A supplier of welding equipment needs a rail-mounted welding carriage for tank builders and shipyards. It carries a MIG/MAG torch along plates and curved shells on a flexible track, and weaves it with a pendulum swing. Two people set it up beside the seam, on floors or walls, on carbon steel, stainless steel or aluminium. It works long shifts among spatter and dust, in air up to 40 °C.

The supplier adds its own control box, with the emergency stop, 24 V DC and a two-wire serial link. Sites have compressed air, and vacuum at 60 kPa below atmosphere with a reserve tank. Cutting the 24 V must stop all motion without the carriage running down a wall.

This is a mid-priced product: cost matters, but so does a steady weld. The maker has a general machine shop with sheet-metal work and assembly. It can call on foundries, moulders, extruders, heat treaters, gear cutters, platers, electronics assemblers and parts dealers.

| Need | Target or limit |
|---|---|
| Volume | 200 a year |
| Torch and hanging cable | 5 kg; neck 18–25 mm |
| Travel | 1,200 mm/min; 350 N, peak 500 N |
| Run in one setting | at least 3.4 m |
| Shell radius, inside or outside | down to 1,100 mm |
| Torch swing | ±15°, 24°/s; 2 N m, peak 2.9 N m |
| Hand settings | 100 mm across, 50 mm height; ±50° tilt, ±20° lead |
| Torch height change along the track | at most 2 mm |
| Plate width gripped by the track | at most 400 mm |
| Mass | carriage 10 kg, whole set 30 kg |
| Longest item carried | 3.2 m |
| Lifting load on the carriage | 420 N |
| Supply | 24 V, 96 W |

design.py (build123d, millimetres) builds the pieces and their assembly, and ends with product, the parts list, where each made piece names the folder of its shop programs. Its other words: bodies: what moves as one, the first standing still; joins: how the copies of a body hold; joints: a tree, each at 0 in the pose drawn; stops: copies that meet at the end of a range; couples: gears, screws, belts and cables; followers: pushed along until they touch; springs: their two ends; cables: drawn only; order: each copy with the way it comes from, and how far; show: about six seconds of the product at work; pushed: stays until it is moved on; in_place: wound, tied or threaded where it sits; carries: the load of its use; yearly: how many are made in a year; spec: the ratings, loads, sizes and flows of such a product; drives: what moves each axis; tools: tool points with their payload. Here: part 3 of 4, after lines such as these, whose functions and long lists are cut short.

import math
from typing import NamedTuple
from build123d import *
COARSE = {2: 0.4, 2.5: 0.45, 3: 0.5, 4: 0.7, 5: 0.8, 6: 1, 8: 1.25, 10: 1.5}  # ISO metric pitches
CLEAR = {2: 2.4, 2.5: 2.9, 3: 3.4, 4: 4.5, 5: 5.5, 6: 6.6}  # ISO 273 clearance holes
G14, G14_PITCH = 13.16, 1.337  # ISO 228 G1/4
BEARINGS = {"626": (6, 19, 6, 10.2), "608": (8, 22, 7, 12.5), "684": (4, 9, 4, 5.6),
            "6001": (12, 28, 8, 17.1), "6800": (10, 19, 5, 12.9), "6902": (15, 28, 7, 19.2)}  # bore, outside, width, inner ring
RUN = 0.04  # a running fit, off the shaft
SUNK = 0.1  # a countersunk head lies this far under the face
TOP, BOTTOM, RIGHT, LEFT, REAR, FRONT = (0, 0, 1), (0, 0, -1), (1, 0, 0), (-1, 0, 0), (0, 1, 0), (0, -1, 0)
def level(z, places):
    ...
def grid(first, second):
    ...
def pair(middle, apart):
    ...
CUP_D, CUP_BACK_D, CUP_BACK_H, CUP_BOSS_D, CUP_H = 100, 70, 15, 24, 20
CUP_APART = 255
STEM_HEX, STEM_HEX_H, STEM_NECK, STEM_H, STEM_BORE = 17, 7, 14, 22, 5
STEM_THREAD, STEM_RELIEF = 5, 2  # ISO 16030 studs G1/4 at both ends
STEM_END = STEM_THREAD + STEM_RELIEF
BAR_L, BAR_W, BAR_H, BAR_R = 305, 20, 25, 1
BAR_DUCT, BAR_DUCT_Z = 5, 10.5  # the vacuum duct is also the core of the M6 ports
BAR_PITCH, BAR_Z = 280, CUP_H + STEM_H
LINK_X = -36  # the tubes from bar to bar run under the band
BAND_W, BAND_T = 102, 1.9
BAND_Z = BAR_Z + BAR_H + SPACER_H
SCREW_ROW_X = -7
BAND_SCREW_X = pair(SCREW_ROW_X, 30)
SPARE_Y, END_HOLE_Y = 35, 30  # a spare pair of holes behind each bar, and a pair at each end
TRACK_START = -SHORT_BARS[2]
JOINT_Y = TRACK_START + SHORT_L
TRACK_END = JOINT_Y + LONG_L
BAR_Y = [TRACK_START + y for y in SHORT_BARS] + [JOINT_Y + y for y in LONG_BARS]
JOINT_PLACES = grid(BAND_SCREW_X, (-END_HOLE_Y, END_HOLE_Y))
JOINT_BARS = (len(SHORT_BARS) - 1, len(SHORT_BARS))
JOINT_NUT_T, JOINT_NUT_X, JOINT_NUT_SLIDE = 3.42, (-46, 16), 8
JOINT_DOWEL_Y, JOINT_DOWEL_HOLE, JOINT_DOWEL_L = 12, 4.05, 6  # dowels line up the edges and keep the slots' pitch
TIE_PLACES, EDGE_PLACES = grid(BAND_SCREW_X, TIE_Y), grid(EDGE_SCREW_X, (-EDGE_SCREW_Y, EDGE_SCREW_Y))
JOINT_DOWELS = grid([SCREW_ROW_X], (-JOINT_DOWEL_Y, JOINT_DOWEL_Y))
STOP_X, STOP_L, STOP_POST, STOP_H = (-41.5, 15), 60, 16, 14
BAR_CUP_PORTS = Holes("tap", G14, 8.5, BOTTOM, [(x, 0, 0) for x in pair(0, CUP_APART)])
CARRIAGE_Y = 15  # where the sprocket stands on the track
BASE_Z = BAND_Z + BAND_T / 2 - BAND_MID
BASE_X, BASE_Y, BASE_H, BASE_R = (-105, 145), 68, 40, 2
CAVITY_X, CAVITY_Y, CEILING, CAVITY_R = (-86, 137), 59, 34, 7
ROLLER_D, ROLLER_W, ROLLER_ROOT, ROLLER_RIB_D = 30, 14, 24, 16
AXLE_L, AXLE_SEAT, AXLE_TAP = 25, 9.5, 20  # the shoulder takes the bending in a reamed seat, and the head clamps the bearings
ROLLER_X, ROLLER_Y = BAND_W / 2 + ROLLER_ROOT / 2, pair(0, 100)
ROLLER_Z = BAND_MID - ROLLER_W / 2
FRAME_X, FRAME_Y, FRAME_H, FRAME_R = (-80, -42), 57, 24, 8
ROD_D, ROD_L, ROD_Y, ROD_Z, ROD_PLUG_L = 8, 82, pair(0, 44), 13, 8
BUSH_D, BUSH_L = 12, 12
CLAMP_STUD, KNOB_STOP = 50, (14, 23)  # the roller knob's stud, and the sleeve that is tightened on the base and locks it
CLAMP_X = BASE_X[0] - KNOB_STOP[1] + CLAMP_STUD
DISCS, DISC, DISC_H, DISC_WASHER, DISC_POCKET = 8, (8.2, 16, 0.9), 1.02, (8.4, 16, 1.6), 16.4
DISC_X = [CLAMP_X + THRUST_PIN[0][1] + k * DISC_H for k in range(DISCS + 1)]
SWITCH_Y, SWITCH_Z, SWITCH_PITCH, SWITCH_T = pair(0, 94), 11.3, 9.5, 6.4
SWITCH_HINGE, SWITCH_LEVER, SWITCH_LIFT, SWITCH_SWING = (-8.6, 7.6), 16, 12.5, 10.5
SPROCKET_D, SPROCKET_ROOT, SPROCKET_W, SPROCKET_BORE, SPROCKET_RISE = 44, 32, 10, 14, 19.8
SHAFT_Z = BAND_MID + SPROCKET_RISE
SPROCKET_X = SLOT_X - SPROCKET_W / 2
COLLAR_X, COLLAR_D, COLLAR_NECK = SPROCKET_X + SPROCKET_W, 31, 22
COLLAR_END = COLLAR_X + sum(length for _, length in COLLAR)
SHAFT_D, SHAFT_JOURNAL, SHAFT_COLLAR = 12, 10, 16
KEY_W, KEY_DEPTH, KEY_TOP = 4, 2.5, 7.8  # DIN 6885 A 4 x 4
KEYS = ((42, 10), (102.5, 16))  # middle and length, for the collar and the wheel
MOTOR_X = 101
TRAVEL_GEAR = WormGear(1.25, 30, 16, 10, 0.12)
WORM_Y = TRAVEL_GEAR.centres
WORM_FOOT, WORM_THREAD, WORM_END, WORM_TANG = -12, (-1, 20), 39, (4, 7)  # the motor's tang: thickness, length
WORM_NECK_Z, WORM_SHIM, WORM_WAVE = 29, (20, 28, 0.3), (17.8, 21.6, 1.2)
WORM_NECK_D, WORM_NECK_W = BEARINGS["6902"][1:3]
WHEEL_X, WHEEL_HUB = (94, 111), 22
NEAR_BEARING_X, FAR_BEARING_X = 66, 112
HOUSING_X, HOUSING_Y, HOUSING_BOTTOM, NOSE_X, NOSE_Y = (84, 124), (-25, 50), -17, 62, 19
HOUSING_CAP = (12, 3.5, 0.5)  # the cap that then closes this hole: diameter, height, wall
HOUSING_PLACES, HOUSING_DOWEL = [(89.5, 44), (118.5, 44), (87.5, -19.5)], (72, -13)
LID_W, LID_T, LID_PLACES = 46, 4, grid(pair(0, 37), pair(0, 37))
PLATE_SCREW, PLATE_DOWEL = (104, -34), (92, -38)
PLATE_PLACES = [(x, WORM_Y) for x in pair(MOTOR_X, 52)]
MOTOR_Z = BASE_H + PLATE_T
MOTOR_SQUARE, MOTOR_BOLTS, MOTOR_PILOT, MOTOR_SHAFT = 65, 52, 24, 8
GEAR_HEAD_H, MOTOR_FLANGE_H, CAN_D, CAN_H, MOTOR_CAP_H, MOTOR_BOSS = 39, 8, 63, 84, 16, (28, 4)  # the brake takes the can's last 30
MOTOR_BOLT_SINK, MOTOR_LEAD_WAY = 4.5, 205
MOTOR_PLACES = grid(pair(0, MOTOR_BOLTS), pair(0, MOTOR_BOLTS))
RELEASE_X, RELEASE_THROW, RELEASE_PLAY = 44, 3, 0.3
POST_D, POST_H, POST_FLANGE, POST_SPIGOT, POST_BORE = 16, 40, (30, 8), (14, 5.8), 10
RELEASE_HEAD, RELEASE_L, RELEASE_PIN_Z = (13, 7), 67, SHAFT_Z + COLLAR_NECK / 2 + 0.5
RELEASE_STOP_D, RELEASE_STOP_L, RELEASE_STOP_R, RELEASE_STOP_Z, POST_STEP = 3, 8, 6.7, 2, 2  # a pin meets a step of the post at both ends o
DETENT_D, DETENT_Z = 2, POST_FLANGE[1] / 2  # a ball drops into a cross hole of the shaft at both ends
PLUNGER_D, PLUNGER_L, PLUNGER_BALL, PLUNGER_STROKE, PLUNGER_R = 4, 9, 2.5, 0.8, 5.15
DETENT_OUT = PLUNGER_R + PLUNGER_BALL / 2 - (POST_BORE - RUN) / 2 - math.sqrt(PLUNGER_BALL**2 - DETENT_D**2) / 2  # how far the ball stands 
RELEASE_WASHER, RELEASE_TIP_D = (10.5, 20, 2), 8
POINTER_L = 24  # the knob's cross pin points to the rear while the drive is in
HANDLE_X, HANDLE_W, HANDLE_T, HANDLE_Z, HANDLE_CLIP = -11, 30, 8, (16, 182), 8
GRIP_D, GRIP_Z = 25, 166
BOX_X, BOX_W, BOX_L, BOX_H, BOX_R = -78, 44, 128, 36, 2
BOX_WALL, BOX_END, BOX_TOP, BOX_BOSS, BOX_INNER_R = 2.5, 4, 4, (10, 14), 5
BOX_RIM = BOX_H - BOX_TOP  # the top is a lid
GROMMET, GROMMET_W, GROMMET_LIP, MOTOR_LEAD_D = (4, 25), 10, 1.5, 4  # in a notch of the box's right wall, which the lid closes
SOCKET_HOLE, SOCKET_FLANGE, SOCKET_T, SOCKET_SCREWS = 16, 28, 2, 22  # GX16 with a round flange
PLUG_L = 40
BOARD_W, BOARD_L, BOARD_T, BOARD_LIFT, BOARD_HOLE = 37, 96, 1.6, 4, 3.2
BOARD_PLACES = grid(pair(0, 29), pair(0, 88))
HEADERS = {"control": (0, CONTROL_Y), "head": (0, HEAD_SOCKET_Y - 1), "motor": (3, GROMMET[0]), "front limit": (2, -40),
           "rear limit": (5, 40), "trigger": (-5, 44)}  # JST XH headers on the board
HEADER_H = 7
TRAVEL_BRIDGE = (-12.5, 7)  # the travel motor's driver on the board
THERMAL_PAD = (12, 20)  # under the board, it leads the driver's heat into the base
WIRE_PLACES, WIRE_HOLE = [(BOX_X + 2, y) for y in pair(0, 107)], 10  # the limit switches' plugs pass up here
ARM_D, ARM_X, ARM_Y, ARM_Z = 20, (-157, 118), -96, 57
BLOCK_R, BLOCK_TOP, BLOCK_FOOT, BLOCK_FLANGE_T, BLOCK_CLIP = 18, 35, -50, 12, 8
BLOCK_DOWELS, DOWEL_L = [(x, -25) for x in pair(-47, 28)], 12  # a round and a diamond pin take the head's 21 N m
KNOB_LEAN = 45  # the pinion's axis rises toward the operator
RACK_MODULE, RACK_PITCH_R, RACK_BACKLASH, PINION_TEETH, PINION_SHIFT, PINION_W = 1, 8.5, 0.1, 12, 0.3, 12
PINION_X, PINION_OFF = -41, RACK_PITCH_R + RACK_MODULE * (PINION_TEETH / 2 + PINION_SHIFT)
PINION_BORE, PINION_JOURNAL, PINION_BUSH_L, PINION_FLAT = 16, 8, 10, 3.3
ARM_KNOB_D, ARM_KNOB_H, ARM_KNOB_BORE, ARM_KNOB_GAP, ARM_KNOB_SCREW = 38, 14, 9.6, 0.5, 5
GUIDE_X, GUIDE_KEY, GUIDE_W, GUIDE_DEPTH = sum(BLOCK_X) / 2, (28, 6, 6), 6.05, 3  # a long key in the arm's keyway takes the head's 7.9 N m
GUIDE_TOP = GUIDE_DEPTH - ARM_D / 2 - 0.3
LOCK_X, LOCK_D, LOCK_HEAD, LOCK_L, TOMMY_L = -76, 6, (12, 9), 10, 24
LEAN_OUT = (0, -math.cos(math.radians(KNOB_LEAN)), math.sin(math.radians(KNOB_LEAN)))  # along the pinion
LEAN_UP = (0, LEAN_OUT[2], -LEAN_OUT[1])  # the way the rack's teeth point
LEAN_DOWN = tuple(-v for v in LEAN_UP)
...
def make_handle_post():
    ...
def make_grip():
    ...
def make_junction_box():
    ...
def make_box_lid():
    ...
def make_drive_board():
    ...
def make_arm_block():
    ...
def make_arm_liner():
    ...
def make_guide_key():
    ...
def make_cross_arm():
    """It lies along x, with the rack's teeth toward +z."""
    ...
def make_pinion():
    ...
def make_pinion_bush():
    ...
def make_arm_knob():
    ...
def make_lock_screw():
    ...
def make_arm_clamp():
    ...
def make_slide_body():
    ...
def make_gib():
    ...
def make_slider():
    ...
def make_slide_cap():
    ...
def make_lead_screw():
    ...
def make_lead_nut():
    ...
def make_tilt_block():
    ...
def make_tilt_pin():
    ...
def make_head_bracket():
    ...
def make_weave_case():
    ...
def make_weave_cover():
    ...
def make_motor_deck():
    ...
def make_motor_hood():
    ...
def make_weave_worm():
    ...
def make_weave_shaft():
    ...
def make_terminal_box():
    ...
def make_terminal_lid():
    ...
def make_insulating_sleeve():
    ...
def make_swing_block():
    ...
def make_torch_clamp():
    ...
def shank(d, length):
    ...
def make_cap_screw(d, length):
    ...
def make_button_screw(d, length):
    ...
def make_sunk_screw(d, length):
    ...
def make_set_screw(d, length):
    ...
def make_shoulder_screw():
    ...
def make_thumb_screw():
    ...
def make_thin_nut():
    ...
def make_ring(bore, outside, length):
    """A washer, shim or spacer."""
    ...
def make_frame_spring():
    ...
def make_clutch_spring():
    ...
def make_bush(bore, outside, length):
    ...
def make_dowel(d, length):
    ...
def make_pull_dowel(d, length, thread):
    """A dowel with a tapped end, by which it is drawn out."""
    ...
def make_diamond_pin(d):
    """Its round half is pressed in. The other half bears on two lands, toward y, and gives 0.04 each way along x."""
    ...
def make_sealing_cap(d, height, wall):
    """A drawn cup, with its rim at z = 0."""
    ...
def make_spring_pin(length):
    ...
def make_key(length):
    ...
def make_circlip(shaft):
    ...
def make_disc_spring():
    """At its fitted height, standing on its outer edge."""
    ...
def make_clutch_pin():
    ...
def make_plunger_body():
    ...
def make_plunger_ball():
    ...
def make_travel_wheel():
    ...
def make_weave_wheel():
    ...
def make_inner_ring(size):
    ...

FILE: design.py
def make_outer_ring(size):
    """With its two seals, which lie back from the faces."""
    bore, outside, w, land = BEARINGS[size]
    r, seal, lip = outside / 2, (outside - land + bore) / 2, land / 2 + 0.05
    side = [(lip, 0.3), (seal, 0.3), (seal, 0), (r - 0.2, 0), (r, 0.2)]
    with BuildPart() as ring:
        revolve(half(*side, *[(x, w - z) for x, z in side[::-1]]), Axis.Z)
    return ring.part


def make_cup():
    r, back = CUP_D / 2, CUP_BACK_D / 2
    with BuildPart() as cup:
        revolve(half((r - 4, 0), (r, 0), (r, 2.5, 1.5), (back + 1, 8, 1), (back, CUP_BACK_H - 1, 3), (CUP_BOSS_D / 2 + 1, CUP_BACK_H + 1, 2), (CUP_BOSS_D / 2, CUP_H, 1),
                     (G14 / 2, CUP_H), (G14 / 2, CUP_H - 9.5), (3, CUP_H - 9.5), (3, 6), (back - 5, 6, 10)), Axis.Z)
    return cup.part


FITTING_L = 19


def make_tube_fitting():
    with BuildPart() as fitting:
        revolve(stepped([(6, 5), (11.8, 16.5), (8, 1.1), (10, FITTING_L - 17.6)], -5), Axis.Z)
        with BuildSketch():
            RegularPolygon(6, 6, major_radius=False)
        extrude(amount=4)
        revolve(half((0, -5), (1.5, -5), (1.5, 2), (3.1, 2), (3.1, FITTING_L), (0, FITTING_L)), Axis.Z, mode=Mode.SUBTRACT)
    return fitting.part


COUPLING_D, COUPLING_L = 16, 45


def make_coupling_socket():
    with BuildPart() as socket:
        revolve(stepped([(11, 12), (COUPLING_D, COUPLING_L - 12)], -COUPLING_L, 6.2), Axis.Z)
    return socket.part


def make_coupling_plug():
    with BuildPart() as plug:
        revolve(stepped([(13, 25), (10, COUPLING_L - 25)], 0, 6.2), Axis.Z)
    return plug.part


STAR_D, STAR_H, STAR_HUB = 40, 26, (14, 13)  # DIN 6336


def make_star_knob():
    with BuildPart() as knob:
        with BuildSketch(Plane.XY.offset(STAR_HUB[1])) as star:
            Circle(STAR_D / 2)
            with PolarLocations(STAR_D * 0.56, 7):
                Circle(STAR_D * 0.15, mode=Mode.SUBTRACT)
            fillet(star.vertices(), STAR_D * 0.06)
        extrude(amount=STAR_H - STAR_HUB[1])
        with Locations((0, 0, STAR_H - STAR_D * 0.9)):
            Sphere(STAR_D * 0.9, mode=Mode.INTERSECT)
        Cylinder(STAR_HUB[0] / 2, STAR_HUB[1], align=UP)
        Cylinder(5.25, 15, align=UP, mode=Mode.SUBTRACT)
    return knob.part


def make_star_insert(stud):
    with BuildPart() as insert:
        Cylinder(5.25, 15, align=UP)
        if stud:
            revolve(half(*shank(8, stud), (4, 0), (0, 0)), Axis.Z)
        else:
            Cylinder(4, 14, align=UP, mode=Mode.SUBTRACT)
    return insert.part


def make_gear_head():
    with BuildPart() as head:
        with BuildSketch():
            RectangleRounded(MOTOR_SQUARE, MOTOR_SQUARE, 4)
            with Locations(*MOTOR_PLACES):
                Circle(CLEAR[5] / 2, mode=Mode.SUBTRACT)
        extrude(amount=GEAR_HEAD_H)
        Cylinder((MOTOR_PILOT - RUN) / 2, 3, align=DOWN)
        Cylinder(MOTOR_SHAFT / 2 + 0.03, 30, mode=Mode.SUBTRACT)
    return head.part


def make_motor_flange():
    with BuildPart() as flange:
        with BuildSketch():
            RectangleRounded(MOTOR_SQUARE, MOTOR_SQUARE, 4)
        extrude(amount=MOTOR_FLANGE_H)
        chamfer(flange.edges().group_by(Axis.Z)[-1], 0.8)
        with Locations(*level(MOTOR_FLANGE_H, MOTOR_PLACES)):
            CounterBoreHole(CLEAR[5] / 2, 4.5, MOTOR_BOLT_SINK)
    return flange.part


def make_motor_can():
    with BuildPart() as can:
        Cylinder(CAN_D / 2, CAN_H, align=UP)
    return can.part


def make_motor_cap():
    with BuildPart() as cap:
        revolve(stepped([(MOTOR_SQUARE, MOTOR_CAP_H), MOTOR_BOSS], edge=1.5), Axis.Z)
        with Locations(*[(x, 0, MOTOR_CAP_H) for x in pair(0, MOTOR_BOLTS)]):  # the tie rods' heads lie in these
            Cylinder(4, 3, align=DOWN, mode=Mode.SUBTRACT)
        with Locations(Rot(0, 0, MOTOR_LEAD_WAY) * seat((MOTOR_SQUARE / 2 - 1, 0, 5), RIGHT)):
            Cylinder(4.5, 4, align=UP)  # the lead's bush
    return cap.part


def output_shaft(d, inside, length, tang):
    with BuildPart() as shaft:
        with Locations((0, 0, inside)):
            Cylinder(d / 2, inside + length, align=DOWN)
        with Locations(*[(0, y, -length) for y in pair(0, tang[0] + d)]):
            Box(d, d, tang[1] + 0.5, align=UP, mode=Mode.SUBTRACT)
    return shaft.part


def make_motor_shaft():
    return output_shaft(MOTOR_SHAFT, 15, MOTOR_Z - WORM_END + WORM_TANG[1], WORM_TANG)


def make_stepper():
    with BuildPart() as stepper:
        revolve(stepped([(STEPPER_PILOT - RUN, 2), (STEPPER_D, 20), (STEPPER_D - 1, 1), (STEPPER_D, STEPPER_L - 21)], -2, edge=0.3), Axis.Z)
        Cylinder(STEPPER_SHAFT / 2 + 0.03, 20, mode=Mode.SUBTRACT)
        cut_holes(STEPPER_HOLES)
    return stepper.part


def make_stepper_shaft():
    return output_shaft(STEPPER_SHAFT, 10, CASE_Z[1] + DECK_T - WEAVE_WORM_END + WEAVE_TANG[1], WEAVE_TANG)


def make_home_sensor():
    with BuildPart() as sensor:
        with Locations((0, 0, SENSOR_PLACES[0][1])):
            Box(*SENSOR_SIZE, align=(Align.CENTER, Align.MIN, Align.CENTER))
        cut_holes([SENSOR_HOLES])
    return sensor.part


def make_socket(pins):
    with BuildPart() as socket:
        revolve(stepped([(SOCKET_HOLE - 0.4, 6), (SOCKET_FLANGE, SOCKET_T), (16, 10)], -6, edge=0.4), Axis.Z)
        with Locations((0, 0, SOCKET_T)):
            Cylinder(6.6, 10, align=UP, mode=Mode.SUBTRACT)
            with Locations((0, 6.6, 0)):  # keyway
                Box(2.2, 1.2, 10, align=UP, mode=Mode.SUBTRACT)
        with Locations(*[(x, 0, 0) for x in pair(0, SOCKET_SCREWS)]):
            Cylinder(CLEAR[2.5] / 2, SOCKET_T, align=UP, mode=Mode.SUBTRACT)
        with Locations((0, 0, -10)), PolarLocations(4, pins):
            Cylinder(0.5, 19, align=UP)
    return socket.part


def make_plug_body(pins):
    with BuildPart() as body:
        revolve(stepped([(12.9, 10.1), (14.3, 1.4), (12.9, 2.2), (15, 8), (13.5, 8), (15, 4), (11, PLUG_L - 33.7)], SOCKET_T, edge=0.6), Axis.Z)
        with Locations((0, 6.3, SOCKET_T)):  # key
            Box(1.8, 1, 10, align=UP)
        with Locations((0, 0, SOCKET_T)), PolarLocations(4, pins):
            Cylinder(0.52, 8, align=UP, mode=Mode.SUBTRACT)
        with Locations((0, 0, SOCKET_T + PLUG_L)):
            Cylinder(4, 15, align=DOWN, mode=Mode.SUBTRACT)
    return body.part


def make_plug_ring():
    with BuildPart() as ring:
        with BuildSketch(Plane.XY.offset(SOCKET_T + 3)):
            Circle(9.5)
            with PolarLocations(9.5, 24):
                Rectangle(0.7, 0.8, mode=Mode.SUBTRACT)
        extrude(amount=10.6)
        Cylinder(8, SOCKET_T + 11.5, align=UP, mode=Mode.SUBTRACT)
        Cylinder(6.55, 30, align=UP, mode=Mode.SUBTRACT)
    return ring.part


def make_dust_cap():
    with BuildPart() as cap:
        revolve(stepped([(19, 11)], SOCKET_T + 1), Axis.Z)
        Cylinder(8, SOCKET_T + 10, align=UP, mode=Mode.SUBTRACT)
    return cap.part


def make_slot_grommet():
    """It stands in the wall along x, and is slit from its top down to the cable's hole."""
    top, foot = BOX_RIM - GROMMET[1], -GROMMET_W / 2
    with BuildPart() as grommet:
        with BuildSketch(Plane.YZ):
            add(span(pair(0, GROMMET_W), (foot, top)))
        extrude(amount=-BOX_WALL)
        with BuildSketch(Plane.YZ, Plane.YZ.offset(-BOX_WALL - GROMMET_LIP)):
            add(span(pair(0, GROMMET_W + 2 * GROMMET_LIP), (foot - GROMMET_LIP, top), 1))
        extrude(amount=GROMMET_LIP)
        with BuildSketch(Plane.YZ):
            Circle(MOTOR_LEAD_D / 2)
            Rectangle(0.2, top, align=(Align.CENTER, Align.MIN))
        extrude(amount=2 * BOX_WALL, both=True, mode=Mode.SUBTRACT)
    return grommet.part


def make_lead_bush():
    with BuildPart() as bush:
        revolve(stepped([(WIRE_HOLE, BASE_H - CEILING), (WIRE_HOLE + 2, 1)], 0, 2.4, 0.3), Axis.Z)
        Box(WIRE_HOLE, 0.2, 20, align=(Align.MAX, Align.CENTER, Align.CENTER), mode=Mode.SUBTRACT)
    return bush.part


def make_thermal_pad():
    """It is 5 thick when free, and the board squeezes it to the spacers' height."""
    with BuildPart() as pad:
        Box(*THERMAL_PAD, BOARD_LIFT, align=UP)
    return pad.part


def make_cable_tie():
    """Drawn tight round the motor's lead, which runs along y."""
    r, strap, head = MOTOR_LEAD_D / 2 - 0.1, (2.5, 1), (5, 4.7, 3.6)
    with BuildPart() as tie:
        with Locations((-r - strap[1] / 2, 0, -r - head[2] / 2)):
            Box(*head)
            fillet(tie.edges().filter_by(Axis.Z), head[0] / 5)
            fillet(tie.faces().sort_by(Axis.Z)[0].edges(), strap[1] / 3)
            Box(2 * strap[1], strap[0] + 0.6, head[2], mode=Mode.SUBTRACT)  # the slot for the tail
            Box(strap[1], strap[0], head[2])
        with BuildSketch(Plane.XZ):
            for size, mode in ((r + strap[1], Mode.ADD), (r, Mode.SUBTRACT)):
                Circle(size, mode=mode)
                Rectangle(size, size, align=(Align.MAX, Align.MAX), mode=mode)
        extrude(amount=strap[0] / 2, both=True)
    return tie.part


def make_lead_plug(ways, play=0):
    """It enters its socket downward; a rib on one side is its key."""
    (height, length), floor = LEAD_PLUG, LEAD_SOCKET[1] - LEAD_PLUG_IN
    with BuildPart() as plug:
        with BuildSketch(Plane.XY.offset(floor)):
            Rectangle(height + play, (ways + 0.6) * CONTACT_PITCH + play)
            with Locations((height / 2, 0)):
                Rectangle(0.8 + play, 1.5 + play)
        extrude(amount=length)
    return plug.part


def make_lead_socket(ways):
    room = make_lead_plug(ways, 0.1)
    with BuildPart() as socket:
        Box(LEAD_SOCKET[0], (ways + 1.6) * CONTACT_PITCH, LEAD_SOCKET[1], align=UP)
        add(room, mode=Mode.SUBTRACT)
    return socket.part


def make_switch_case():
    with BuildPart() as case:
        with BuildSketch():
            add(span((-9.9, 9.9), (-2.9, 7.3), 0.4))
            with Locations(*[(x, 0) for x in pair(0, SWITCH_PITCH)]):
                Circle(1.175, mode=Mode.SUBTRACT)
        extrude(amount=SWITCH_T)
        with Locations((*SWITCH_HINGE, SWITCH_T / 2)):
            Cylinder(0.65, 3.8, mode=Mode.SUBTRACT)
        with Locations(*[(x, -6.1, SWITCH_T / 2) for x in (-8, 0.8, 8)]):  # solder tags
            Box(0.5, 6.4, 3.2)
    return case.part


def make_switch_lever():
    with BuildPart() as lever:
        with Locations(Location((*SWITCH_HINGE, SWITCH_T / 2), (0, 0, SWITCH_LIFT))):
            Cylinder(0.6, 3.6)
            with Locations((SWITCH_LEVER / 2, 0, 0)):
                Box(SWITCH_LEVER, 0.3, 3.6)
            with Locations(*[(SWITCH_LEVER, 2, z) for z in pair(0, 3.3)]):
                Box(2, 4.3, 0.3)
            with Locations((SWITCH_LEVER, 3.4, 0)):
                Cylinder(2.4, 3)
    return lever.part


# ---------------------------------------------------------------- Where things stand

CAR = Pos(0, CARRIAGE_Y, BASE_Z)
ARM = CAR * Pos(0, ARM_Y, ARM_Z)
SLIDE = ARM * Pos(SLIDE_X, 0, 0)
TILT = SLIDE * Pos(TILT_X, 0, 0)
TILT_PIN_AT = TILT * seat((0, TILT_Y[1] - TILT_PIN[0][1], TILT_Z), REAR, TOP)
HEAD = TILT * Pos(-PIVOT[0], TILT_Y[1] + TILT_PIN[1][1] + LUG_L, TILT_Z - PIVOT[1])
BOX = CAR * Pos(BOX_X, 0, BASE_H)
MOTOR = CAR * Pos(MOTOR_X, WORM_Y, MOTOR_Z)
RELEASE = CAR * Pos(RELEASE_X, 0, BASE_H)
RELEASE_KNOB = RELEASE * Pos(0, 0, POST_H + RELEASE_WASHER[2])
PINION_AT = ARM * seat((PINION_X, PINION_OFF * LEAN_UP[1], PINION_OFF * LEAN_UP[2]), LEAN_OUT, LEAN_UP)
ARM_KNOB = PINION_AT * Pos(0, 0, BLOCK_R + ARM_KNOB_GAP)
LOCK = ARM * seat((LOCK_X, 0, 0), LEAN_DOWN, LEFT) * Pos(0, 0, (ARM_D - RUN) / 2)
CAP = SLIDE * Pos(0, 0, SLIDE_Z[1])
STEPPER = HEAD * Pos(*WEAVE_WORM_AT, CASE_Z[1] + DECK_T)
HOOD = STEPPER * Pos(0, 0, STEPPER_L + HOOD_TOP - HOOD_H)
COVER = HEAD * Pos(0, -CASE_L, 0)
DECK = HEAD * Pos(0, 0, CASE_Z[1])
THUMB = HEAD * seat(THUMB_HOLE.points[0], THUMB_WAY) * Pos(0, 0, THUMB_OUT)
ROLLER_KNOB = CAR * seat((CLAMP_X - CLAMP_STUD, 0, ROD_Z), LEFT)
DETENT = RELEASE * seat((-PLUNGER_R, 0, DETENT_Z), RIGHT)
LEAD_TIE = CAR * seat((14, -8, 49), (-0.8, 0.55, 0.25))
CONNECTORS = {ways: HEAD * seat((TERMINAL_X[0] + TERMINAL_WALL + LEAD_SOCKET[0] / 2, LEAD_SOCKET_Y, z), FRONT) for ways, z in LEAD_SOCKET_Z.items()}
JOINT = Pos(0, JOINT_Y, BAND_Z + BAND_T)
BARS = [Pos(0, y, BAR_Z) for y in BAR_Y]
ROLLERS = [CAR * Pos(x, y, ROLLER_Z) for x, y in grid((ROLLER_X, -ROLLER_X), ROLLER_Y)]
STOPS = [Pos(0, y, BAND_Z + BAND_T) for y in (TRACK_START + END_HOLE_Y, TRACK_END - END_HOLE_Y)]
SWITCHES = [CAR * seat((FRAME_X[1], SWITCH_Y[0], SWITCH_Z), RIGHT, FRONT), CAR * seat((FRAME_X[1] + SWITCH_T, SWITCH_Y[1], SWITCH_Z), LEFT, REAR)]
CONTROL_SOCKET, BOX_SOCKET = (BOX * Pos(*point) for point in BOX_SOCKETS.points)
TRIGGER_SOCKET = BOX * seat(BOX_TRIGGER.points[0], REAR, TOP)
HEAD_SOCKET = HEAD * Pos(*TERMINAL_SOCKET, TERMINAL_Z[1])
LAST_BAR = len(BARS) - 1
JUMPER_BARS = (JOINT_BARS[0], 10)  # from these bars' right ends, away from the arc, a blue tube loops through a coupling to the next bar
COUPLINGS = [seat((246, 490, COUPLING_D / 2), (-0.05, 1, 0)), seat((150, 2500, COUPLING_D / 2), (-0.8, 0.6, 0))]
LINKED_BARS = [k for k in range(LAST_BAR) if k not in JUMPER_BARS]
PORT_SIDES = (RIGHT, LEFT, FRONT, REAR)
TUBE_PORTS = [*grid(JUMPER_BARS, [RIGHT]), *grid(range(1, len(BARS)), [FRONT]), *grid([*LINKED_BARS, JUMPER_BARS[0]], [REAR])]
PLUGGED_PORTS = [place for place in grid(range(len(BARS)), PORT_SIDES) if place not in TUBE_PORTS]
TRAVEL = (TRACK_START + END_HOLE_Y + STOP_POST / 2 + BASE_Y - CARRIAGE_Y, TRACK_END - END_HOLE_Y - STOP_POST / 2 - BASE_Y - CARRIAGE_Y)


def on_shaft(x):
    return CAR * seat((x, 0, SHAFT_Z), RIGHT)


def on_weave(y):
    return HEAD * seat((0, y, 0), REAR, TOP)


def port(bar, side):
    return BARS[bar] * seat((side[0] * BAR_L / 2 if side[0] else LINK_X, side[1] * BAR_W / 2, BAR_DUCT_Z), side)


def at(frame, holes, lift=0):
    """The places of the screws in some holes, lift above their mouths."""
    return [frame * seat(point, holes.side) * Pos(0, 0, lift) for point in holes.points]


def seated(frame, holes):
    """The places of the screws whose heads lie in some counterbores or countersinks."""
    return at(frame, holes, -holes.depth or -SUNK)


def on_clamp(x, side=RIGHT):
    return CAR * seat((x, 0, ROD_Z), side)


WORM_AT = CAR * Pos(MOTOR_X, WORM_Y, 0) * Rot(0, 0, -90)
WEAVE_WORM_PLACE = HEAD * Pos(*WEAVE_WORM_AT, 0) * Rot(0, 0, 180)
LID = CAR * seat((HOUSING_X[1], 0, SHAFT_Z), LEFT)
HANDLE_POSTS = [CAR * Pos(HANDLE_X, y, 0) * Rot(0, 0, turn) for y, turn in ((-BASE_Y, 0), (BASE_Y, 180))]
SOCKETS = [CONTROL_SOCKET, BOX_SOCKET, TRIGGER_SOCKET, HEAD_SOCKET]

if __name__ == "__main__":
    crossbar, spacer, stem, cup, fitting = make_crossbar(), make_spacer(), make_cup_stem(), make_cup(), make_tube_fitting()
    joint_spacer, joint_dowel, coupling_socket, coupling_plug = make_joint_spacer(), make_dowel(4, JOINT_DOWEL_L), make_coupling_socket(), make_coupling_plug()
    end_stop, roller, disc, clutch_pin, handle_post = make_end_stop(), make_roller(), make_disc_spring(), make_clutch_pin(), make_handle_post()
    inner, outer = ({size: make(size) for size in BEARINGS} for make in (make_inner_ring, make_outer_ring))
    cap = {size: make_cap_screw(*size) for size in ((2, 12), (3, 10), (3, 16), (3, 40), (4, 10), (4, 12), (4, 40), (5, 16), (5, 20), (5, 25), (5, 30), (5, 40), (5, 50), (6, 16))}
    button = {size: make_button_screw(*size) for size in ((2.5, 6), (2.5, 8), (3, 6), (3, 8), (5, 10), (5, 12), (5, 16), (5, 25))}
    sunk = {size: make_sunk_screw(*size) for size in ((3, 8), (3, 10), (5, 16), (5, 20))}
    grub = {size: make_set_screw(*size) for size in ((4, 8), (4, 12), (6, 6), (10, ROD_PLUG_L))}
    roller_axle, roller_spacer, rod, rod_bush = make_shoulder_screw(), make_ring(6.1, 10, 2), make_dowel(ROD_D, ROD_L), make_bush(ROD_D + 0.02, BUSH_D, BUSH_L)
    frame_spring, switch_case, switch_lever, board_spacer = make_frame_spring(), make_switch_case(), make_switch_lever(), make_ring(3.2, 6, BOARD_LIFT)
    block_dowel, lead_bush = make_dowel(5, DOWEL_L), make_lead_bush()
    head_socket, head_plug, plug_ring, star_knob = make_socket(8), make_plug_body(8), make_plug_ring(), make_star_knob()
    assembly = Compound(children=[
        Pos(0, TRACK_START, BAND_Z) * make_short_band(),  # Short band-1
        Pos(0, JOINT_Y, BAND_Z) * make_long_band(),  # Long band-1
        *[bar * crossbar for bar in BARS],  # Crossbar
        *[bar * Pos(SCREW_ROW_X, 0, BAR_H) * spacer for k, bar in enumerate(BARS) if k not in JOINT_BARS],  # Spacer
        *[BARS[k] * Pos(SCREW_ROW_X, 0, BAR_H) * joint_spacer for k in JOINT_BARS],  # Joint spacer
        *[Pos(x, y, BAND_Z + BAND_T) * button[5, 25] for y, x in grid(BAR_Y, BAND_SCREW_X)],  # Band screw
        *[Pos(x, y, CUP_H) * stem for y, x in grid(BAR_Y, pair(0, CUP_APART))],  # Cup stem
        *[Pos(x, y, 0) * cup for y, x in grid(BAR_Y, pair(0, CUP_APART))],  # Vacuum cup
        *[port(*place) * grub[6, 6] for place in PLUGGED_PORTS],  # Duct plug
        *[port(*place) * fitting for place in TUBE_PORTS],  # Tube fitting
        *[place * coupling_socket for place in COUPLINGS],  # Coupling socket
        *[place * coupling_plug for place in COUPLINGS],  # Coupling plug
        JOINT * make_joint_plate(),  # Joint plate-1
        JOINT * Pos(0, 0, -BAND_T - JOINT_NUT_T) * make_joint_nut_plate(),  # Joint nut plate-1
        *[JOINT * Pos(x, y, -JOINT_DOWEL_L) * joint_dowel for x, y in JOINT_DOWELS],  # Joint dowel
        *[JOINT * Pos(point) * button[5, 10] for point in level(BAND_T, JOINT_PLACES) + level(0, TIE_PLACES)],  # Joint screw
        *[JOINT * Pos(x, y, 0) * button[3, 6] for x, y in EDGE_PLACES],  # Edge screw
        *[place * end_stop for place in STOPS],  # End stop
        *[place * seat((x, 0, -BAND_T), BOTTOM) * button[5, 12] for place in STOPS for x in BAND_SCREW_X],  # Stop screw

        CAR * make_base(),  # Base-1
        *[place * roller for place in ROLLERS],  # Roller
        *[place * Pos(0, 0, z) * inner["626"] for place in ROLLERS for z in (0, ROLLER_W - 6)],  # Roller bearing inner
        *[place * Pos(0, 0, z) * outer["626"] for place in ROLLERS for z in (0, ROLLER_W - 6)],  # Roller bearing outer
        *[place * Pos(0, 0, ROLLER_W) * roller_spacer for place in ROLLERS],  # Roller spacer
        *[place * Pos(0, 0, 6) * roller_spacer for place in ROLLERS],  # Bearing spacer
        *[place * seat((0, 0, AXLE_L), BOTTOM) * roller_axle for place in ROLLERS],  # Roller axle
        CAR * make_roller_frame(),  # Roller frame-1
        *[CAR * seat((x, y, ROD_Z), RIGHT) * rod_bush for x, y in grid((FRAME_X[0], FRAME_X[1] - BUSH_L), ROD_Y)],  # Frame bush
        *[CAR * seat((ROD_END, y, ROD_Z), RIGHT) * rod for y in ROD_Y],  # Guide rod
        *[place * grub[10, ROD_PLUG_L] for place in at(CAR, BASE_PLUGS)],  # Rod plug
        *[place * frame_spring for place in at(CAR, FRAME_BUSHES)],  # Frame spring
        ROLLER_KNOB * star_knob,  # Roller knob-1
        ROLLER_KNOB * make_star_insert(CLAMP_STUD),  # Roller knob stud-1
        on_clamp(BASE_X[0], LEFT) * make_knob_stop(),  # Knob stop-1
        on_clamp(CLAMP_X) * make_thrust_pin(),  # Thrust pin-1
        *[on_clamp(DISC_X[k + k % 2], LEFT if k % 2 else RIGHT) * disc for k in range(DISCS)],  # Disc spring
        on_clamp(DISC_X[-1]) * make_ring(*DISC_WASHER),  # Disc washer-1
        *[place * switch_case for place in SWITCHES],  # Limit switch
        *[place * switch_lever for place in SWITCHES],  # Limit lever
        *[place * cap[2, 12] for place in at(CAR, FRAME_SWITCH_HOLES, SWITCH_T)],  # Switch screw

        CAR * make_gear_housing(),  # Gear housing-1
        *[place * sunk[5, 16] for place in seated(CAR, HOUSING_SCREWS)],  # Housing screw
        CAR * Pos(*HOUSING_DOWEL, BASE_H - DOWEL_L) * block_dowel,  # Housing dowel-1
        LID * make_gear_lid(),  # Gear lid-1
        *[place * cap[4, 10] for place in at(CAR, LID_SCREWS, LID_T)],  # Lid screw
        WORM_AT * make_travel_worm(),  # Travel worm-1
        WORM_AT * Pos(0, 0, WORM_FOOT) * inner["608"],  # Worm foot bearing inner-1
        WORM_AT * Pos(0, 0, WORM_FOOT) * outer["608"],  # Worm foot bearing outer-1
        WORM_AT * Pos(0, 0, WORM_FOOT - WORM_WAVE[2]) * make_ring(*WORM_WAVE),  # Worm wave washer-1
        WORM_AT * Pos(0, 0, WORM_NECK_Z) * inner["6902"],  # Worm neck bearing inner-1
        WORM_AT * Pos(0, 0, WORM_NECK_Z) * outer["6902"],  # Worm neck bearing outer-1
        WORM_AT * Pos(0, 0, WORM_NECK_Z - WORM_SHIM[2]) * make_ring(*WORM_SHIM),  # Worm shim-1
        WORM_AT * Pos(0, 0, WORM_NECK_Z + WORM_NECK_W) * make_circlip(15),  # Worm circlip-1
        at(CAR, HOUSING_ANVIL)[0] * make_sealing_cap(*HOUSING_CAP),  # Housing cap-1
        on_shaft(0) * make_drive_shaft(),  # Drive shaft-1
        *[on_shaft(x) * inner["6001"] for x in (NEAR_BEARING_X, FAR_BEARING_X)],  # Shaft bearing inner
        *[on_shaft(x) * outer["6001"] for x in (NEAR_BEARING_X, FAR_BEARING_X)],  # Shaft bearing outer
        on_shaft(MOTOR_X) * make_travel_wheel(),  # Travel wheel-1
        on_shaft(WHEEL_X[1]) * make_ring(SHAFT_D, 18, 1),  # Wheel shim-1
        CAR * seat((KEYS[0][0], SHAFT_D / 2 - KEY_DEPTH, SHAFT_Z), REAR) * make_key(KEYS[0][1]),  # Collar key-1
        CAR * seat((KEYS[1][0], SHAFT_D / 2 - KEY_DEPTH, SHAFT_Z), REAR) * make_key(KEYS[1][1]),  # Wheel key-1
        on_shaft(COLLAR_X) * make_clutch_collar(),  # Clutch collar-1
        *[place * clutch_pin for place in at(on_shaft(COLLAR_X), DOG_SEATS)],  # Clutch pin
        on_shaft(COLLAR_END) * make_clutch_spring(),  # Clutch spring-1
        on_shaft(SPROCKET_X) * make_sprocket(),  # Sprocket-1
        on_shaft(SPROCKET_X) * make_bush(SHAFT_JOURNAL, SPROCKET_BORE, SPROCKET_W),  # Sprocket bush-1
        on_shaft(SPROCKET_X - 1.1) * make_circlip(SHAFT_JOURNAL),  # Sprocket circlip-1
        CAR * Pos(0, 0, BASE_H) * make_motor_plate(),  # Motor plate-1
        *[CAR * Pos(x, y, MOTOR_Z - SUNK) * sunk[5, 16] for x, y in PLATE_PLACES],  # Plate screw
        CAR * Pos(*PLATE_SCREW, MOTOR_Z) * make_ring(5.3, 15, 1.2),  # Plate washer-1
        CAR * Pos(*PLATE_SCREW, MOTOR_Z + 1.2) * cap[5, 16],  # Plate bolt-1
        CAR * Pos(*PLATE_DOWEL, CEILING) * make_dowel(5, 16),  # Plate dowel-1
        MOTOR * make_gear_head(),  # Motor gear head-1
        MOTOR * Pos(0, 0, GEAR_HEAD_H) * make_motor_flange(),  # Motor flange-1
        MOTOR * Pos(0, 0, GEAR_HEAD_H + MOTOR_FLANGE_H) * make_motor_can(),  # Motor can-1
        MOTOR * Pos(0, 0, GEAR_HEAD_H + MOTOR_FLANGE_H + CAN_H) * make_motor_cap(),  # Motor cap-1
        WORM_AT * Pos(0, 0, MOTOR_Z) * make_motor_shaft(),  # Motor shaft-1
        *[MOTOR * Pos(x, y, GEAR_HEAD_H + MOTOR_FLANGE_H - MOTOR_BOLT_SINK) * cap[5, 50] for x, y in MOTOR_PLACES],  # Motor screw
        RELEASE * make_release_post(),  # Release post-1
        *[place * cap[3, 16] for place in at(RELEASE, POST_SCREWS)],  # Post screw
        CAR * Pos(RELEASE_X, 0, CEILING) * make_release_shaft(),  # Release shaft-1
        CAR * Pos(RELEASE_X - RELEASE_THROW, 0, RELEASE_PIN_Z) * make_dowel(4, 10),  # Release pin-1
        CAR * seat((RELEASE_X - RELEASE_STOP_R, 0, CEILING + RELEASE_STOP_Z), RIGHT) * make_dowel(RELEASE_STOP_D, RELEASE_STOP_L),  # Release stop pin-1
        DETENT * make_plunger_body(),  # Detent plunger-1
        DETENT * Pos(0, 0, DETENT_OUT - PLUNGER_STROKE) * make_plunger_ball(),  # Detent ball-1
        RELEASE * Pos(0, 0, POST_H) * make_ring(*RELEASE_WASHER),  # Release washer-1
        RELEASE_KNOB * make_release_knob(),  # Release knob-1
        at(RELEASE_KNOB, RELEASE_KNOB_PIN, POINTER_L - POST_D)[0] * make_spring_pin(POINTER_L),  # Release cross pin-1

        *[place * handle_post for place in HANDLE_POSTS],  # Handle post
        *[place * button[5, 16] for post in HANDLE_POSTS for place in at(post, HANDLE_SCREWS)],  # Handle screw
        CAR * seat((HANDLE_X, -BASE_Y, GRIP_Z), REAR) * make_grip(),  # Grip-1
        *[seated(post, GRIP_SCREW)[0] * sunk[5, 20] for post in HANDLE_POSTS],  # Grip screw
        BOX * make_junction_box(),  # Junction box-1
        BOX * make_box_lid(),  # Box lid-1
        *[place * cap[4, 40] for place in seated(BOX, BOX_SCREWS)],  # Box screw
        BOX * Pos(0, 0, BOARD_LIFT) * make_drive_board(),  # Drive board-1
        BOX * Pos(*TRAVEL_BRIDGE) * make_thermal_pad(),  # Thermal pad-1
        *[BOX * Pos(x, y, 0) * board_spacer for x, y in BOARD_PLACES],  # Board spacer
        *[BOX * Pos(x, y, BOARD_LIFT + BOARD_T) * cap[3, 10] for x, y in BOARD_PLACES],  # Board screw
        BOX * Pos(BOX_W / 2, *GROMMET) * make_slot_grommet(),  # Slot grommet-1
        LEAD_TIE * Rot(90, 0, 0) * make_cable_tie(),  # Cable tie-1

        *[CAR * Pos(x, y, CEILING) * lead_bush for x, y in WIRE_PLACES],  # Lead bush
        CONTROL_SOCKET * make_socket(5),  # Control socket-1
        CONTROL_SOCKET * make_plug_body(5),  # Control plug-1
        CONTROL_SOCKET * plug_ring,  # Control plug ring-1
        TRIGGER_SOCKET * make_socket(2),  # Trigger socket-1
        TRIGGER_SOCKET * make_dust_cap(),  # Trigger cap-1
        *[place * head_socket for place in (BOX_SOCKET, HEAD_SOCKET)],  # Head socket
        *[place * head_plug for place in (BOX_SOCKET, HEAD_SOCKET)],  # Head plug
        *[place * plug_ring for place in (BOX_SOCKET, HEAD_SOCKET)],  # Head plug ring
        *[place * Pos(x, 0, SOCKET_T) * button[2.5, 6] for place in SOCKETS for x in pair(0, SOCKET_SCREWS)],  # Socket screw

        ARM * make_arm_block(),  # Arm block-1
        *[place * cap[5, 16] for place in seated(ARM, BLOCK_SCREWS)],  # Block screw
        at(CAR, BASE_DOWELS, -DOWEL_L / 2)[0] * block_dowel,  # Block dowel-1
        at(CAR, BASE_DOWELS, -DOWEL_L / 2)[1] * make_diamond_pin(5),  # Block diamond pin-1
        ARM * Rot(-KNOB_LEAN, 0, 0) * make_cross_arm(),  # Cross arm-1
        ARM * make_arm_liner(),  # Arm liner-1
        ARM * Pos(GUIDE_X, 0, GUIDE_TOP) * make_guide_key(),  # Guide key-1
        PINION_AT * make_pinion(),  # Pinion-1
        PINION_AT * Pos(0, 0, BLOCK_R - PINION_BUSH_L) * make_pinion_bush(),  # Pinion bush-1
        ARM_KNOB * make_arm_knob(),  # Arm knob-1
        ARM_KNOB * seat((PINION_FLAT + 12, 0, ARM_KNOB_SCREW), RIGHT) * grub[4, 12],  # Knob set screw-1
        LOCK * make_lock_screw(),  # Lock screw-1
        at(LOCK, TOMMY_HOLE, -LOCK_HEAD[0])[0] * make_dowel(3, TOMMY_L),  # Tommy bar-1

        SLIDE * make_arm_clamp(),  # Arm clamp-1
        *[place * cap[5, 20] for place in seated(SLIDE, CLAMP_SCREWS)],  # Clamp screw
        at(SLIDE, CLAMP_PINCH)[0] * cap[5, 30],  # Lead angle screw-1
        SLIDE * seat((CLAMP_T / 2, 0, -KEEPER_TIP), BOTTOM) * make_pull_dowel(KEEPER_D, 16, 2),  # Keeper dowel-1
        SLIDE * make_slide_body(),  # Slide body-1
        SLIDE * make_gib(),  # Gib-1
        *[SLIDE * seat((GIB_X, GIB_BACK - GIB_SEAT[1] + 8, z), REAR) * grub[4, 8] for z in GIB_SCREW_Z],  # Gib screw
        CAP * make_slide_cap(),  # Slide cap-1
        *[place * cap[4, 12] for place in seated(CAP, CAP_SCREWS)],  # Cap screw
        CAP * Pos(SCREW_X, 0, 0) * make_bush(8, BUSH_D, CAP_T),  # Cap bush-1
        SLIDE * Pos(SCREW_X, 0, 0) * make_lead_screw(),  # Lead screw-1
        CAP * Pos(SCREW_X, 0, -1) * make_ring(8, 14, 1),  # Thrust washer-1
        CAP * Pos(SCREW_X, 0, CAP_T) * make_ring(8.4, 16, 0.5),  # Height wave washer-1
        CAP * Pos(SCREW_X, 0, CAP_T + WAVE_GAP) * make_thin_nut(),  # Jam nut-1
        CAP * Pos(SCREW_X, 0, CAP_T + WAVE_GAP + JAM_NUT_H) * star_knob,  # Height knob-1
        CAP * Pos(SCREW_X, 0, CAP_T + WAVE_GAP + JAM_NUT_H) * make_star_insert(0),  # Height knob bush-1
        SLIDE * make_slider(),  # Slider-1
        SLIDE * seat((SLIDER_FACE, 0, NUT_Z), RIGHT, TOP) * make_lead_nut(),  # Lead nut-1
        TILT * make_tilt_block(),  # Tilt block-1
        *[place * cap[5, 25] for place in seated(TILT, TILT_SCREWS)],  # Tilt block screw
        at(SLIDE, SLIDER_DOWELS, -DOWEL_L / 2)[0] * make_dowel(4, DOWEL_L),  # Tilt dowel-1
        at(SLIDE, SLIDER_DOWELS, -DOWEL_L / 2)[1] * make_diamond_pin(4),  # Tilt diamond pin-1
        TILT_PIN_AT * make_tilt_pin(),  # Tilt pin-1
        at(TILT_PIN_AT, TILT_STOP, TILT_STOP_OUT)[0] * make_spring_pin(8),  # Tilt stop pin-1
        at(TILT, TILT_SEAT)[0] * make_ring(*TILT_WASHER),  # Tilt washer-1
        at(TILT, TILT_SEAT, TILT_WASHER[2])[0] * cap[6, 16],  # Tilt screw-1

        HEAD * make_head_bracket(),  # Head bracket-1
        at(HEAD, BRACKET_PIN)[0] * make_spring_pin(24),  # Bracket cross pin-1
        HEAD * make_weave_case(),  # Weave case-1
        COVER * make_weave_cover(),  # Weave cover-1
        *[place * cap[3, 40] for place in seated(COVER, CASE_SCREWS)],  # Case screw
        COVER * make_home_sensor(),  # Home sensor-1
        *[place * button[2.5, 8] for place in at(COVER, SENSOR_SCREWS)],  # Sensor screw
        on_weave(0) * make_weave_shaft(),  # Weave shaft-1
        on_weave(0) * make_weave_wheel(),  # Weave wheel-1
        on_weave(COVER_SPIGOT - CASE_L) * make_ring(*WEAVE_SHIM),  # Weave shim-1
        HEAD * Pos(0, STOP_PIN_Y, STOP_PIN_Z) * make_dowel(STOP_PIN_D, 30),  # Stop pin-1
        *[on_weave(y) * inner["6800"] for y in (WEAVE_SHAFT_Y, -2)],  # Weave bearing inner
        *[on_weave(y) * outer["6800"] for y in (WEAVE_SHAFT_Y, -2)],  # Weave bearing outer
        WEAVE_WORM_PLACE * make_weave_worm(),  # Weave worm-1
        WEAVE_WORM_PLACE * Pos(0, 0, WEAVE_WORM_FOOT) * inner["684"],  # Weave foot bearing inner-1
        WEAVE_WORM_PLACE * Pos(0, 0, WEAVE_WORM_FOOT) * outer["684"],  # Weave foot bearing outer-1
        WEAVE_WORM_PLACE * Pos(0, 0, WEAVE_WORM_FOOT - WEAVE_WAVE[2]) * make_ring(*WEAVE_WAVE),  # Weave wave washer-1
        WEAVE_WORM_PLACE * Pos(0, 0, WEAVE_NECK_Z) * inner["608"],  # Weave neck bearing inner-1
        WEAVE_WORM_PLACE * Pos(0, 0, WEAVE_NECK_Z) * outer["608"],  # Weave neck bearing outer-1
        WEAVE_WORM_PLACE * Pos(0, 0, WEAVE_NECK_Z - WEAVE_WORM_SHIM[2]) * make_ring(*WEAVE_WORM_SHIM),  # Weave worm shim-1
        WEAVE_WORM_PLACE * Pos(0, 0, WEAVE_NECK_Z + WEAVE_NECK_W) * make_circlip(8),  # Weave worm circlip-1
        at(HEAD, CASE_ANVIL)[0] * make_sealing_cap(*CASE_CAP),  # Case cap-1
        DECK * make_motor_deck(),  # Motor deck-1
        *[place * sunk[3, 10] for place in seated(DECK, DECK_SCREWS)],  # Deck screw
        STEPPER * make_stepper(),  # Weave motor-1
        WEAVE_WORM_PLACE * Pos(0, 0, CASE_Z[1] + DECK_T) * make_stepper_shaft(),  # Weave motor shaft-1
        *[place * sunk[3, 8] for place in seated(DECK, STEPPER_SCREWS)],  # Weave motor screw
        HOOD * make_motor_hood(),  # Motor hood-1
        *[place * sunk[3, 8] for place in seated(HOOD, HOOD_SCREWS)],  # Hood screw
        HEAD * make_terminal_box(),  # Terminal box-1
        *[place * cap[4, 10] for place in at(HEAD, TERMINAL_SCREWS)],  # Terminal screw
        CONNECTORS[4] * make_lead_socket(4),  # Stepper socket-1
        CONNECTORS[4] * make_lead_plug(4),  # Stepper plug-1
        CONNECTORS[3] * make_lead_socket(3),  # Sensor socket-1
        CONNECTORS[3] * make_lead_plug(3),  # Sensor plug-1
        HEAD * Pos(0, -TERMINAL_L, 0) * make_terminal_lid(),  # Terminal lid-1
        *[place * button[3, 8] for place in at(HEAD, TERMINAL_LID_SCREWS, TERMINAL_LID_T)],  # Terminal lid screw
        HEAD * seat((0, SWING_Y[0], 0), REAR) * make_insulating_sleeve(),  # Insulating sleeve-1
        HEAD * make_swing_block(),  # Swing block-1
        at(HEAD, SWING_PINCH)[0] * cap[5, 40],  # Swing screw-1
        HEAD * make_torch_clamp(),  # Torch clamp-1
        *[place * cap[5, 40] for place in seated(HEAD, TORCH_SCREWS)],  # Torch clamp screw
        THUMB * make_thumb_screw(),  # Thumb screw-1
    ])


# ---------------------------------------------------------------- The product

def spot(place, x=0, y=0, z=0):
    return [round(v, 3) for v in (place * Pos(x, y, z)).position]


def way(place, x=0, y=0, z=1):
    return [round(b - a, 3) for a, b in zip(spot(place), spot(place, x, y, z))]


def copies(name, last, first=1):
    return [f"{name}-{k}" for k in range(first, last + 1)]


def one(*names):
    return [f"{name}-1" for name in names]


def rings(name, k=1):
    return [f"{name} inner-{k}", f"{name} outer-{k}"]


def made(name, material, finish, **more):
    return {name: {"folder": name.lower().replace(" ", "_"), "material": material, "finish": finish, **more}}


def bought(name, what, finish="stainless steel", **more):
    return {name: {"bought": what, "finish": finish, **more}}


def bearing(name, size):
    return bought(f"{name} inner", f"BEARING {size}", "steel") | bought(f"{name} outer", f"BEARING {size}", "steel")


def thread(male, d, start, end, pitch=None):
    return {"male": male, "d": d, "pitch": pitch or COARSE[d], "from": list(start), "to": list(end)}


def tapped(*tables):
    return [thread(False, holes.d, point, Vector(point) - Vector(holes.side) * holes.depth, holes.pitch) for holes in tables for point in holes.points]


def put(names, side, travel, **more):
    return {"put": [names] if isinstance(names, str) else names, "from": list(side), "travel": travel, **more}


def group(name, first, *steps):
    return {"group": name, "steps": [{"put": [first] if isinstance(first, str) else first}, *steps]}


def joint(name, kind, on, moves, place, axis, **more):
    return {"name": name, "type": kind, "on": on, "moves": moves, "at": spot(place), "axis": list(axis), **more}


def cable(d, finish, *points):
    return {"d": d, "finish": finish, "through": [[body, list(point), list(heading)] for body, point, heading in points]}


def header(name, heading=BOTTOM):
    return "carriage", spot(BOX, *HEADERS[name], BOARD_LIFT + BOARD_T + HEADER_H), heading


def pigtail(socket, name):
    """A flat lead from a socket to the header under it, in a loop that lets the lid be lifted 40 mm to reach the plugs."""
    y = HEADERS[name][1]
    inward = -math.copysign(1, y)
    loop = [((0, 6, 20.5), (0, inward, 0)), ((0, 12, 20.5), (0, inward, 0)), ((-6, 18, 20), LEFT), ((-12, 12, 19.5), (0, -inward, 0)), ((-12, 6, 19), (0, -inward, 0)), ((-6, 0, 18.5), RIGHT)]
    return cable(1.3, "grey plastic", ("carriage", spot(socket, z=-10), BOTTOM), *[("carriage", spot(BOX, x, y + inward * ahead, z), heading) for (x, ahead, z), heading in loop], header(name))


def plugged(ways):
    """The end of a lead in its plug, in the terminal box."""
    return "head", spot(CONNECTORS[ways], z=LEAD_SOCKET[1] - LEAD_PLUG_IN + LEAD_PLUG[1]), REAR


def tail(ways, bend, x, y):
    """A flat lead from the back of a connector to the pins of the head's socket."""
    return cable(1.3, "grey plastic", ("head", spot(CONNECTORS[ways]), REAR), ("head", spot(CONNECTORS[ways], 4, 0.5, -4), RIGHT),
                 ("head", spot(HEAD, *bend), (0.1, -0.5, 0.85)), ("head", spot(HEAD_SOCKET, x, y, -10), TOP))


def in_ports(name, ports, side):
    return [f"{name}-{k}" for k, (_, way_out) in enumerate(ports, 1) if way_out == side]


ALUMINIUM, BRIGHT, BLUE_TUBE, BLACK_CABLE = "aluminium 6061-T6", "#b9bdbc aluminium", "#1c3fc4 plastic", "black rubber"
GEAR_MOTOR = "DC gear motor 65 mm, 24 V 30 W, spur gearbox 10:1, 300 rpm, 0.8 N m, 8 mm shaft with two flats, with Hall encoder and spring-applied brake, 24 V 8 W, 0.2 N m"
WEAVE_MOTOR = "geared stepper motor 28 mm, for a 24 V chopper, 0.7 A and 5.6 ohm a phase, planetary 5:1, 0.27 N m, 6 mm shaft with two flats"
LIMIT_SWITCH = "roller-lever microswitch 20 x 10 mm, 5 A, with solder tags"
PLUNGER = "ball plunger M4 x 9, slot, steel, 4 to 9 N"
# The wheels are a gear cutter's, hobbed radially with a tool of the worm's size and finished in the bore. They touch along a line, with 310 and 370 MPa at the rated loads.
WORM_WHEEL = "throated worm wheel, bronze CuSn12, module {0.module}, {0.teeth} teeth, for a single right-hand worm of {0.worm_d}, {1}"
CONNECTOR = "wire-to-wire connector, 1.5 mm pitch, {} ways, keyed, 1 A"
SPRING_STEEL = dict(material="spring steel", flexible=True)
SHIM = dict(finish="steel", material="steel")
SINTERED = dict(finish="bronze", material="sintered bronze")
SOCKET = dict(finish="nickel", material="zinc alloy", grams=14, threads=[thread(True, 16, (0, 0, SOCKET_T), (0, 0, SOCKET_T + 10), 1)])
PLUG = dict(finish="black plastic", material="PA6", grams=12)
PLUG_RING = dict(finish="nickel", material="zinc alloy", grams=6, threads=[thread(False, 16, (0, 0, SOCKET_T + 3), (0, 0, SOCKET_T + 11.5), 1)])
STAR = dict(finish="black plastic", material="PA6-GF30", grams=16.5)
LIMIT_WAYS = [(SWITCH_Y[k], WIRE_PLACES[k], name, side) for k, (name, side) in enumerate((("front limit", -1), ("rear limit", 1)))]
MOTOR_LEAD = MOTOR * Pos(0, 0, GEAR_HEAD_H + MOTOR_FLANGE_H + CAN_H + 5) * Rot(0, 0, MOTOR_LEAD_WAY)
SENSOR_SLOPE = (SENSOR_WAY[1][0] - SENSOR_WAY[0][0], 0, SENSOR_WAY[1][1] - SENSOR_WAY[0][1])
ARM_FEED, HEIGHT_FEED = math.radians(RACK_MODULE * PINION_TEETH / 2), -LEAD_PITCH / 360  # mm a degree
BAR_COUNT, CUP_COUNT = len(BARS), 2 * len(BARS)
HARDENED = dict(finish="steel", material="hardened steel")
GRADE_88 = "zinc steel"  # class 8.8, where a setting is held by friction
ROLLER_BODIES = [f"{side} {end} roller" for side, end in grid(("right", "left"), ("front", "rear"))]

product = {
    "name": "Welding carriage on a flexible vacuum track",
    "yearly": 200,
    "pieces": {
        **made("Short band", "stainless spring steel 301", "#c2b5a6 stainless steel"),
        **made("Long band", "stainless spring steel 301", "#c2b5a6 stainless steel"),
        **made("Crossbar", "aluminium 6063-T6", BRIGHT, threads=tapped(BAR_CUP_PORTS)),
        **made("Spacer", ALUMINIUM, BRIGHT),
        **made("Joint spacer", ALUMINIUM, BRIGHT),
        **made("Cup stem", "free-cutting steel 11SMnPb30", "zinc steel",
               threads=[thread(True, G14, (0, 0, z), (0, 0, z + STEM_THREAD), G14_PITCH) for z in (-STEM_END, STEM_H + STEM_RELIEF)]),
        **made("Joint plate", "stainless steel 304", "stainless steel"),
        **made("Joint nut plate", "stainless spring steel 301", "stainless steel"),
        **made("End stop", ALUMINIUM, BRIGHT),
        **made("Base", ALUMINIUM, "#17181c anodised aluminium"),
        **made("Roller", "case-hardening steel 16MnCr5", "blackened steel"),
        **made("Roller frame", ALUMINIUM, BRIGHT),
        **made("Frame spring", "stainless steel 304", "stainless steel"),
        **made("Thrust pin", "alloy steel 42CrMo4", "blackened steel"),
        **made("Knob stop", "stainless steel 303", "stainless steel"),
        **made("Gear housing", ALUMINIUM, BRIGHT),
        **made("Gear lid", ALUMINIUM, BRIGHT),
        **made("Travel worm", "alloy steel 42CrMo4", "steel"),
        **made("Drive shaft", "alloy steel 42CrMo4", "steel"),
        **made("Clutch collar", "alloy steel 42CrMo4", "blackened steel"),
        **made("Clutch spring", "stainless steel 304", "stainless steel"),
        **made("Sprocket", "alloy steel 42CrMo4", "blackened steel"),
        **made("Motor plate", ALUMINIUM, "aluminium"),
        **made("Release post", "free-cutting steel 11SMnPb30", "blackened steel"),
        **made("Release shaft", "stainless steel 303", "stainless steel"),
        **made("Release knob", ALUMINIUM, "#17181c anodised aluminium"),
        **made("Handle post", ALUMINIUM, BRIGHT),
        **made("Grip", ALUMINIUM, "polished aluminium"),
        **made("Junction box", ALUMINIUM, "aluminium"),
        **made("Box lid", ALUMINIUM, "aluminium"),
        **made("Drive board", "FR4", "green plastic"),
        **made("Arm block", ALUMINIUM, "#1f3f9a anodised aluminium", threads=tapped(BLOCK_LOCK)),
        **made("Arm liner", "phosphor bronze", "bronze"),
        **made("Guide key", "phosphor bronze", "bronze"),
        **made("Cross arm", "stainless steel 303", "polished stainless steel"),
        **made("Pinion", "steel C45", "blackened steel"),
        **made("Pinion bush", "phosphor bronze", "bronze"),
        **made("Arm knob", ALUMINIUM, "#a9a9a6 aluminium"),
        **made("Lock screw", "brass C360", "nickel", threads=[thread(True, LOCK_D, (0, 0, 0), (0, 0, LOCK_L - 1.5))]),
        **made("Arm clamp", ALUMINIUM, BRIGHT),
        **made("Slide body", ALUMINIUM, BRIGHT),
        **made("Gib", "brass C360", "brass"),
        **made("Slide cap", ALUMINIUM, BRIGHT),
        **made("Slider", ALUMINIUM, BRIGHT),
        **made("Lead screw", "stainless steel 303", "stainless steel", threads=[thread(True, 10, (0, 0, LEAD_SCREW_FOOT), (0, 0, LEAD_SCREW_FOOT + LEAD_SCREW[0][1]))]),
        **made("Lead nut", "phosphor bronze", "bronze", threads=tapped(*NUT_HOLES)),
        **made("Tilt block", ALUMINIUM, BRIGHT),
        **made("Tilt pin", "steel C45", "nickel"),
        **made("Head bracket", ALUMINIUM, BRIGHT),
        **made("Weave case", ALUMINIUM, BRIGHT),
        **made("Weave cover", ALUMINIUM, BRIGHT),
        **made("Weave shaft", "stainless steel 303", "stainless steel"),
        **made("Weave worm", "alloy steel 42CrMo4", "steel"),
        **made("Motor deck", ALUMINIUM, BRIGHT),
        **made("Motor hood", ALUMINIUM, "#17181c anodised aluminium"),
        **made("Terminal box", ALUMINIUM, BRIGHT),
        **made("Terminal lid", "aluminium 5052-H32", "#a2a39c aluminium"),
        **made("Insulating sleeve", "phenolic laminate", "#7a4424 plastic"),
        **made("Swing block", ALUMINIUM, "aluminium"),
        **made("Torch clamp", ALUMINIUM, "aluminium"),

        **bought("Vacuum cup", "flat suction pad 100 mm, black silicone for 250 C on a bonded backing disc, G1/4 female", "#26272d rubber", material="silicone", grams=110,
                 threads=[thread(False, G14, (0, 0, CUP_H), (0, 0, CUP_H - 9.5), G14_PITCH)]),
        **bought("Tube fitting", "push-in pneumatic fitting M6 with sealing ring, 6 mm tube, straight, vacuum to 10 bar", "nickel", material="brass", grams=11.4, threads=[thread(True, 6, (0, 0, 0), (0, 0, -5))]),
        **bought("Coupling socket", "quick coupling for 6 mm tube, self-closing", "#b4562a copper", material="brass", grams=32),
        **bought("Coupling plug", "quick coupling for 6 mm tube, self-closing", "nickel", material="brass", grams=18),
        **bought("Motor gear head", GEAR_MOTOR, "#41434d paint", material="aluminium", grams=400),
        **bought("Motor flange", GEAR_MOTOR, "#9b9fa0 paint", material="aluminium", grams=70),
        **bought("Motor can", GEAR_MOTOR, "#41434d paint", material="steel", grams=1080),
        **bought("Motor cap", GEAR_MOTOR, "#aeb3b8 paint", material="aluminium", grams=110),
        **bought("Motor shaft", GEAR_MOTOR, "steel", material="steel", grams=15),
        **bought("Weave motor", WEAVE_MOTOR, "steel", material="steel", grams=160, threads=tapped(*STEPPER_HOLES)),
        **bought("Weave motor shaft", WEAVE_MOTOR, "steel", material="steel", grams=4),
        **bought("Travel wheel", WORM_WHEEL.format(TRAVEL_GEAR, "bore 12 with keyway"), "bronze", material="phosphor bronze", grams=106),
        **bought("Weave wheel", WORM_WHEEL.format(WEAVE_GEAR, "bore 10 with cross hole"), "bronze", material="phosphor bronze", grams=28),
        **bought("Detent plunger", PLUNGER, "blackened steel", material="mild steel", grams=0.67, threads=[thread(True, PLUNGER_D, (0, 0, -PLUNGER_L), (0, 0, 0))]),
        **bought("Detent ball", PLUNGER, grams=0.064, **HARDENED),
        **bought("Home sensor", "flat inductive proximity sensor 16 x 8, 24 V, NPN, 1.5 mm", "black plastic", material="PBT", grams=3, threads=tapped(SENSOR_HOLES)),
        **bought("Limit switch", LIMIT_SWITCH, "black plastic", material="PBT", grams=1.6),
        **bought("Limit lever", LIMIT_SWITCH, material="stainless steel 301", grams=0.25),
        **bought("Control socket", "flanged panel socket GX16, 5 pins, 5 A", **SOCKET),
        **bought("Head socket", "flanged panel socket GX16, 8 pins, 5 A", **SOCKET),
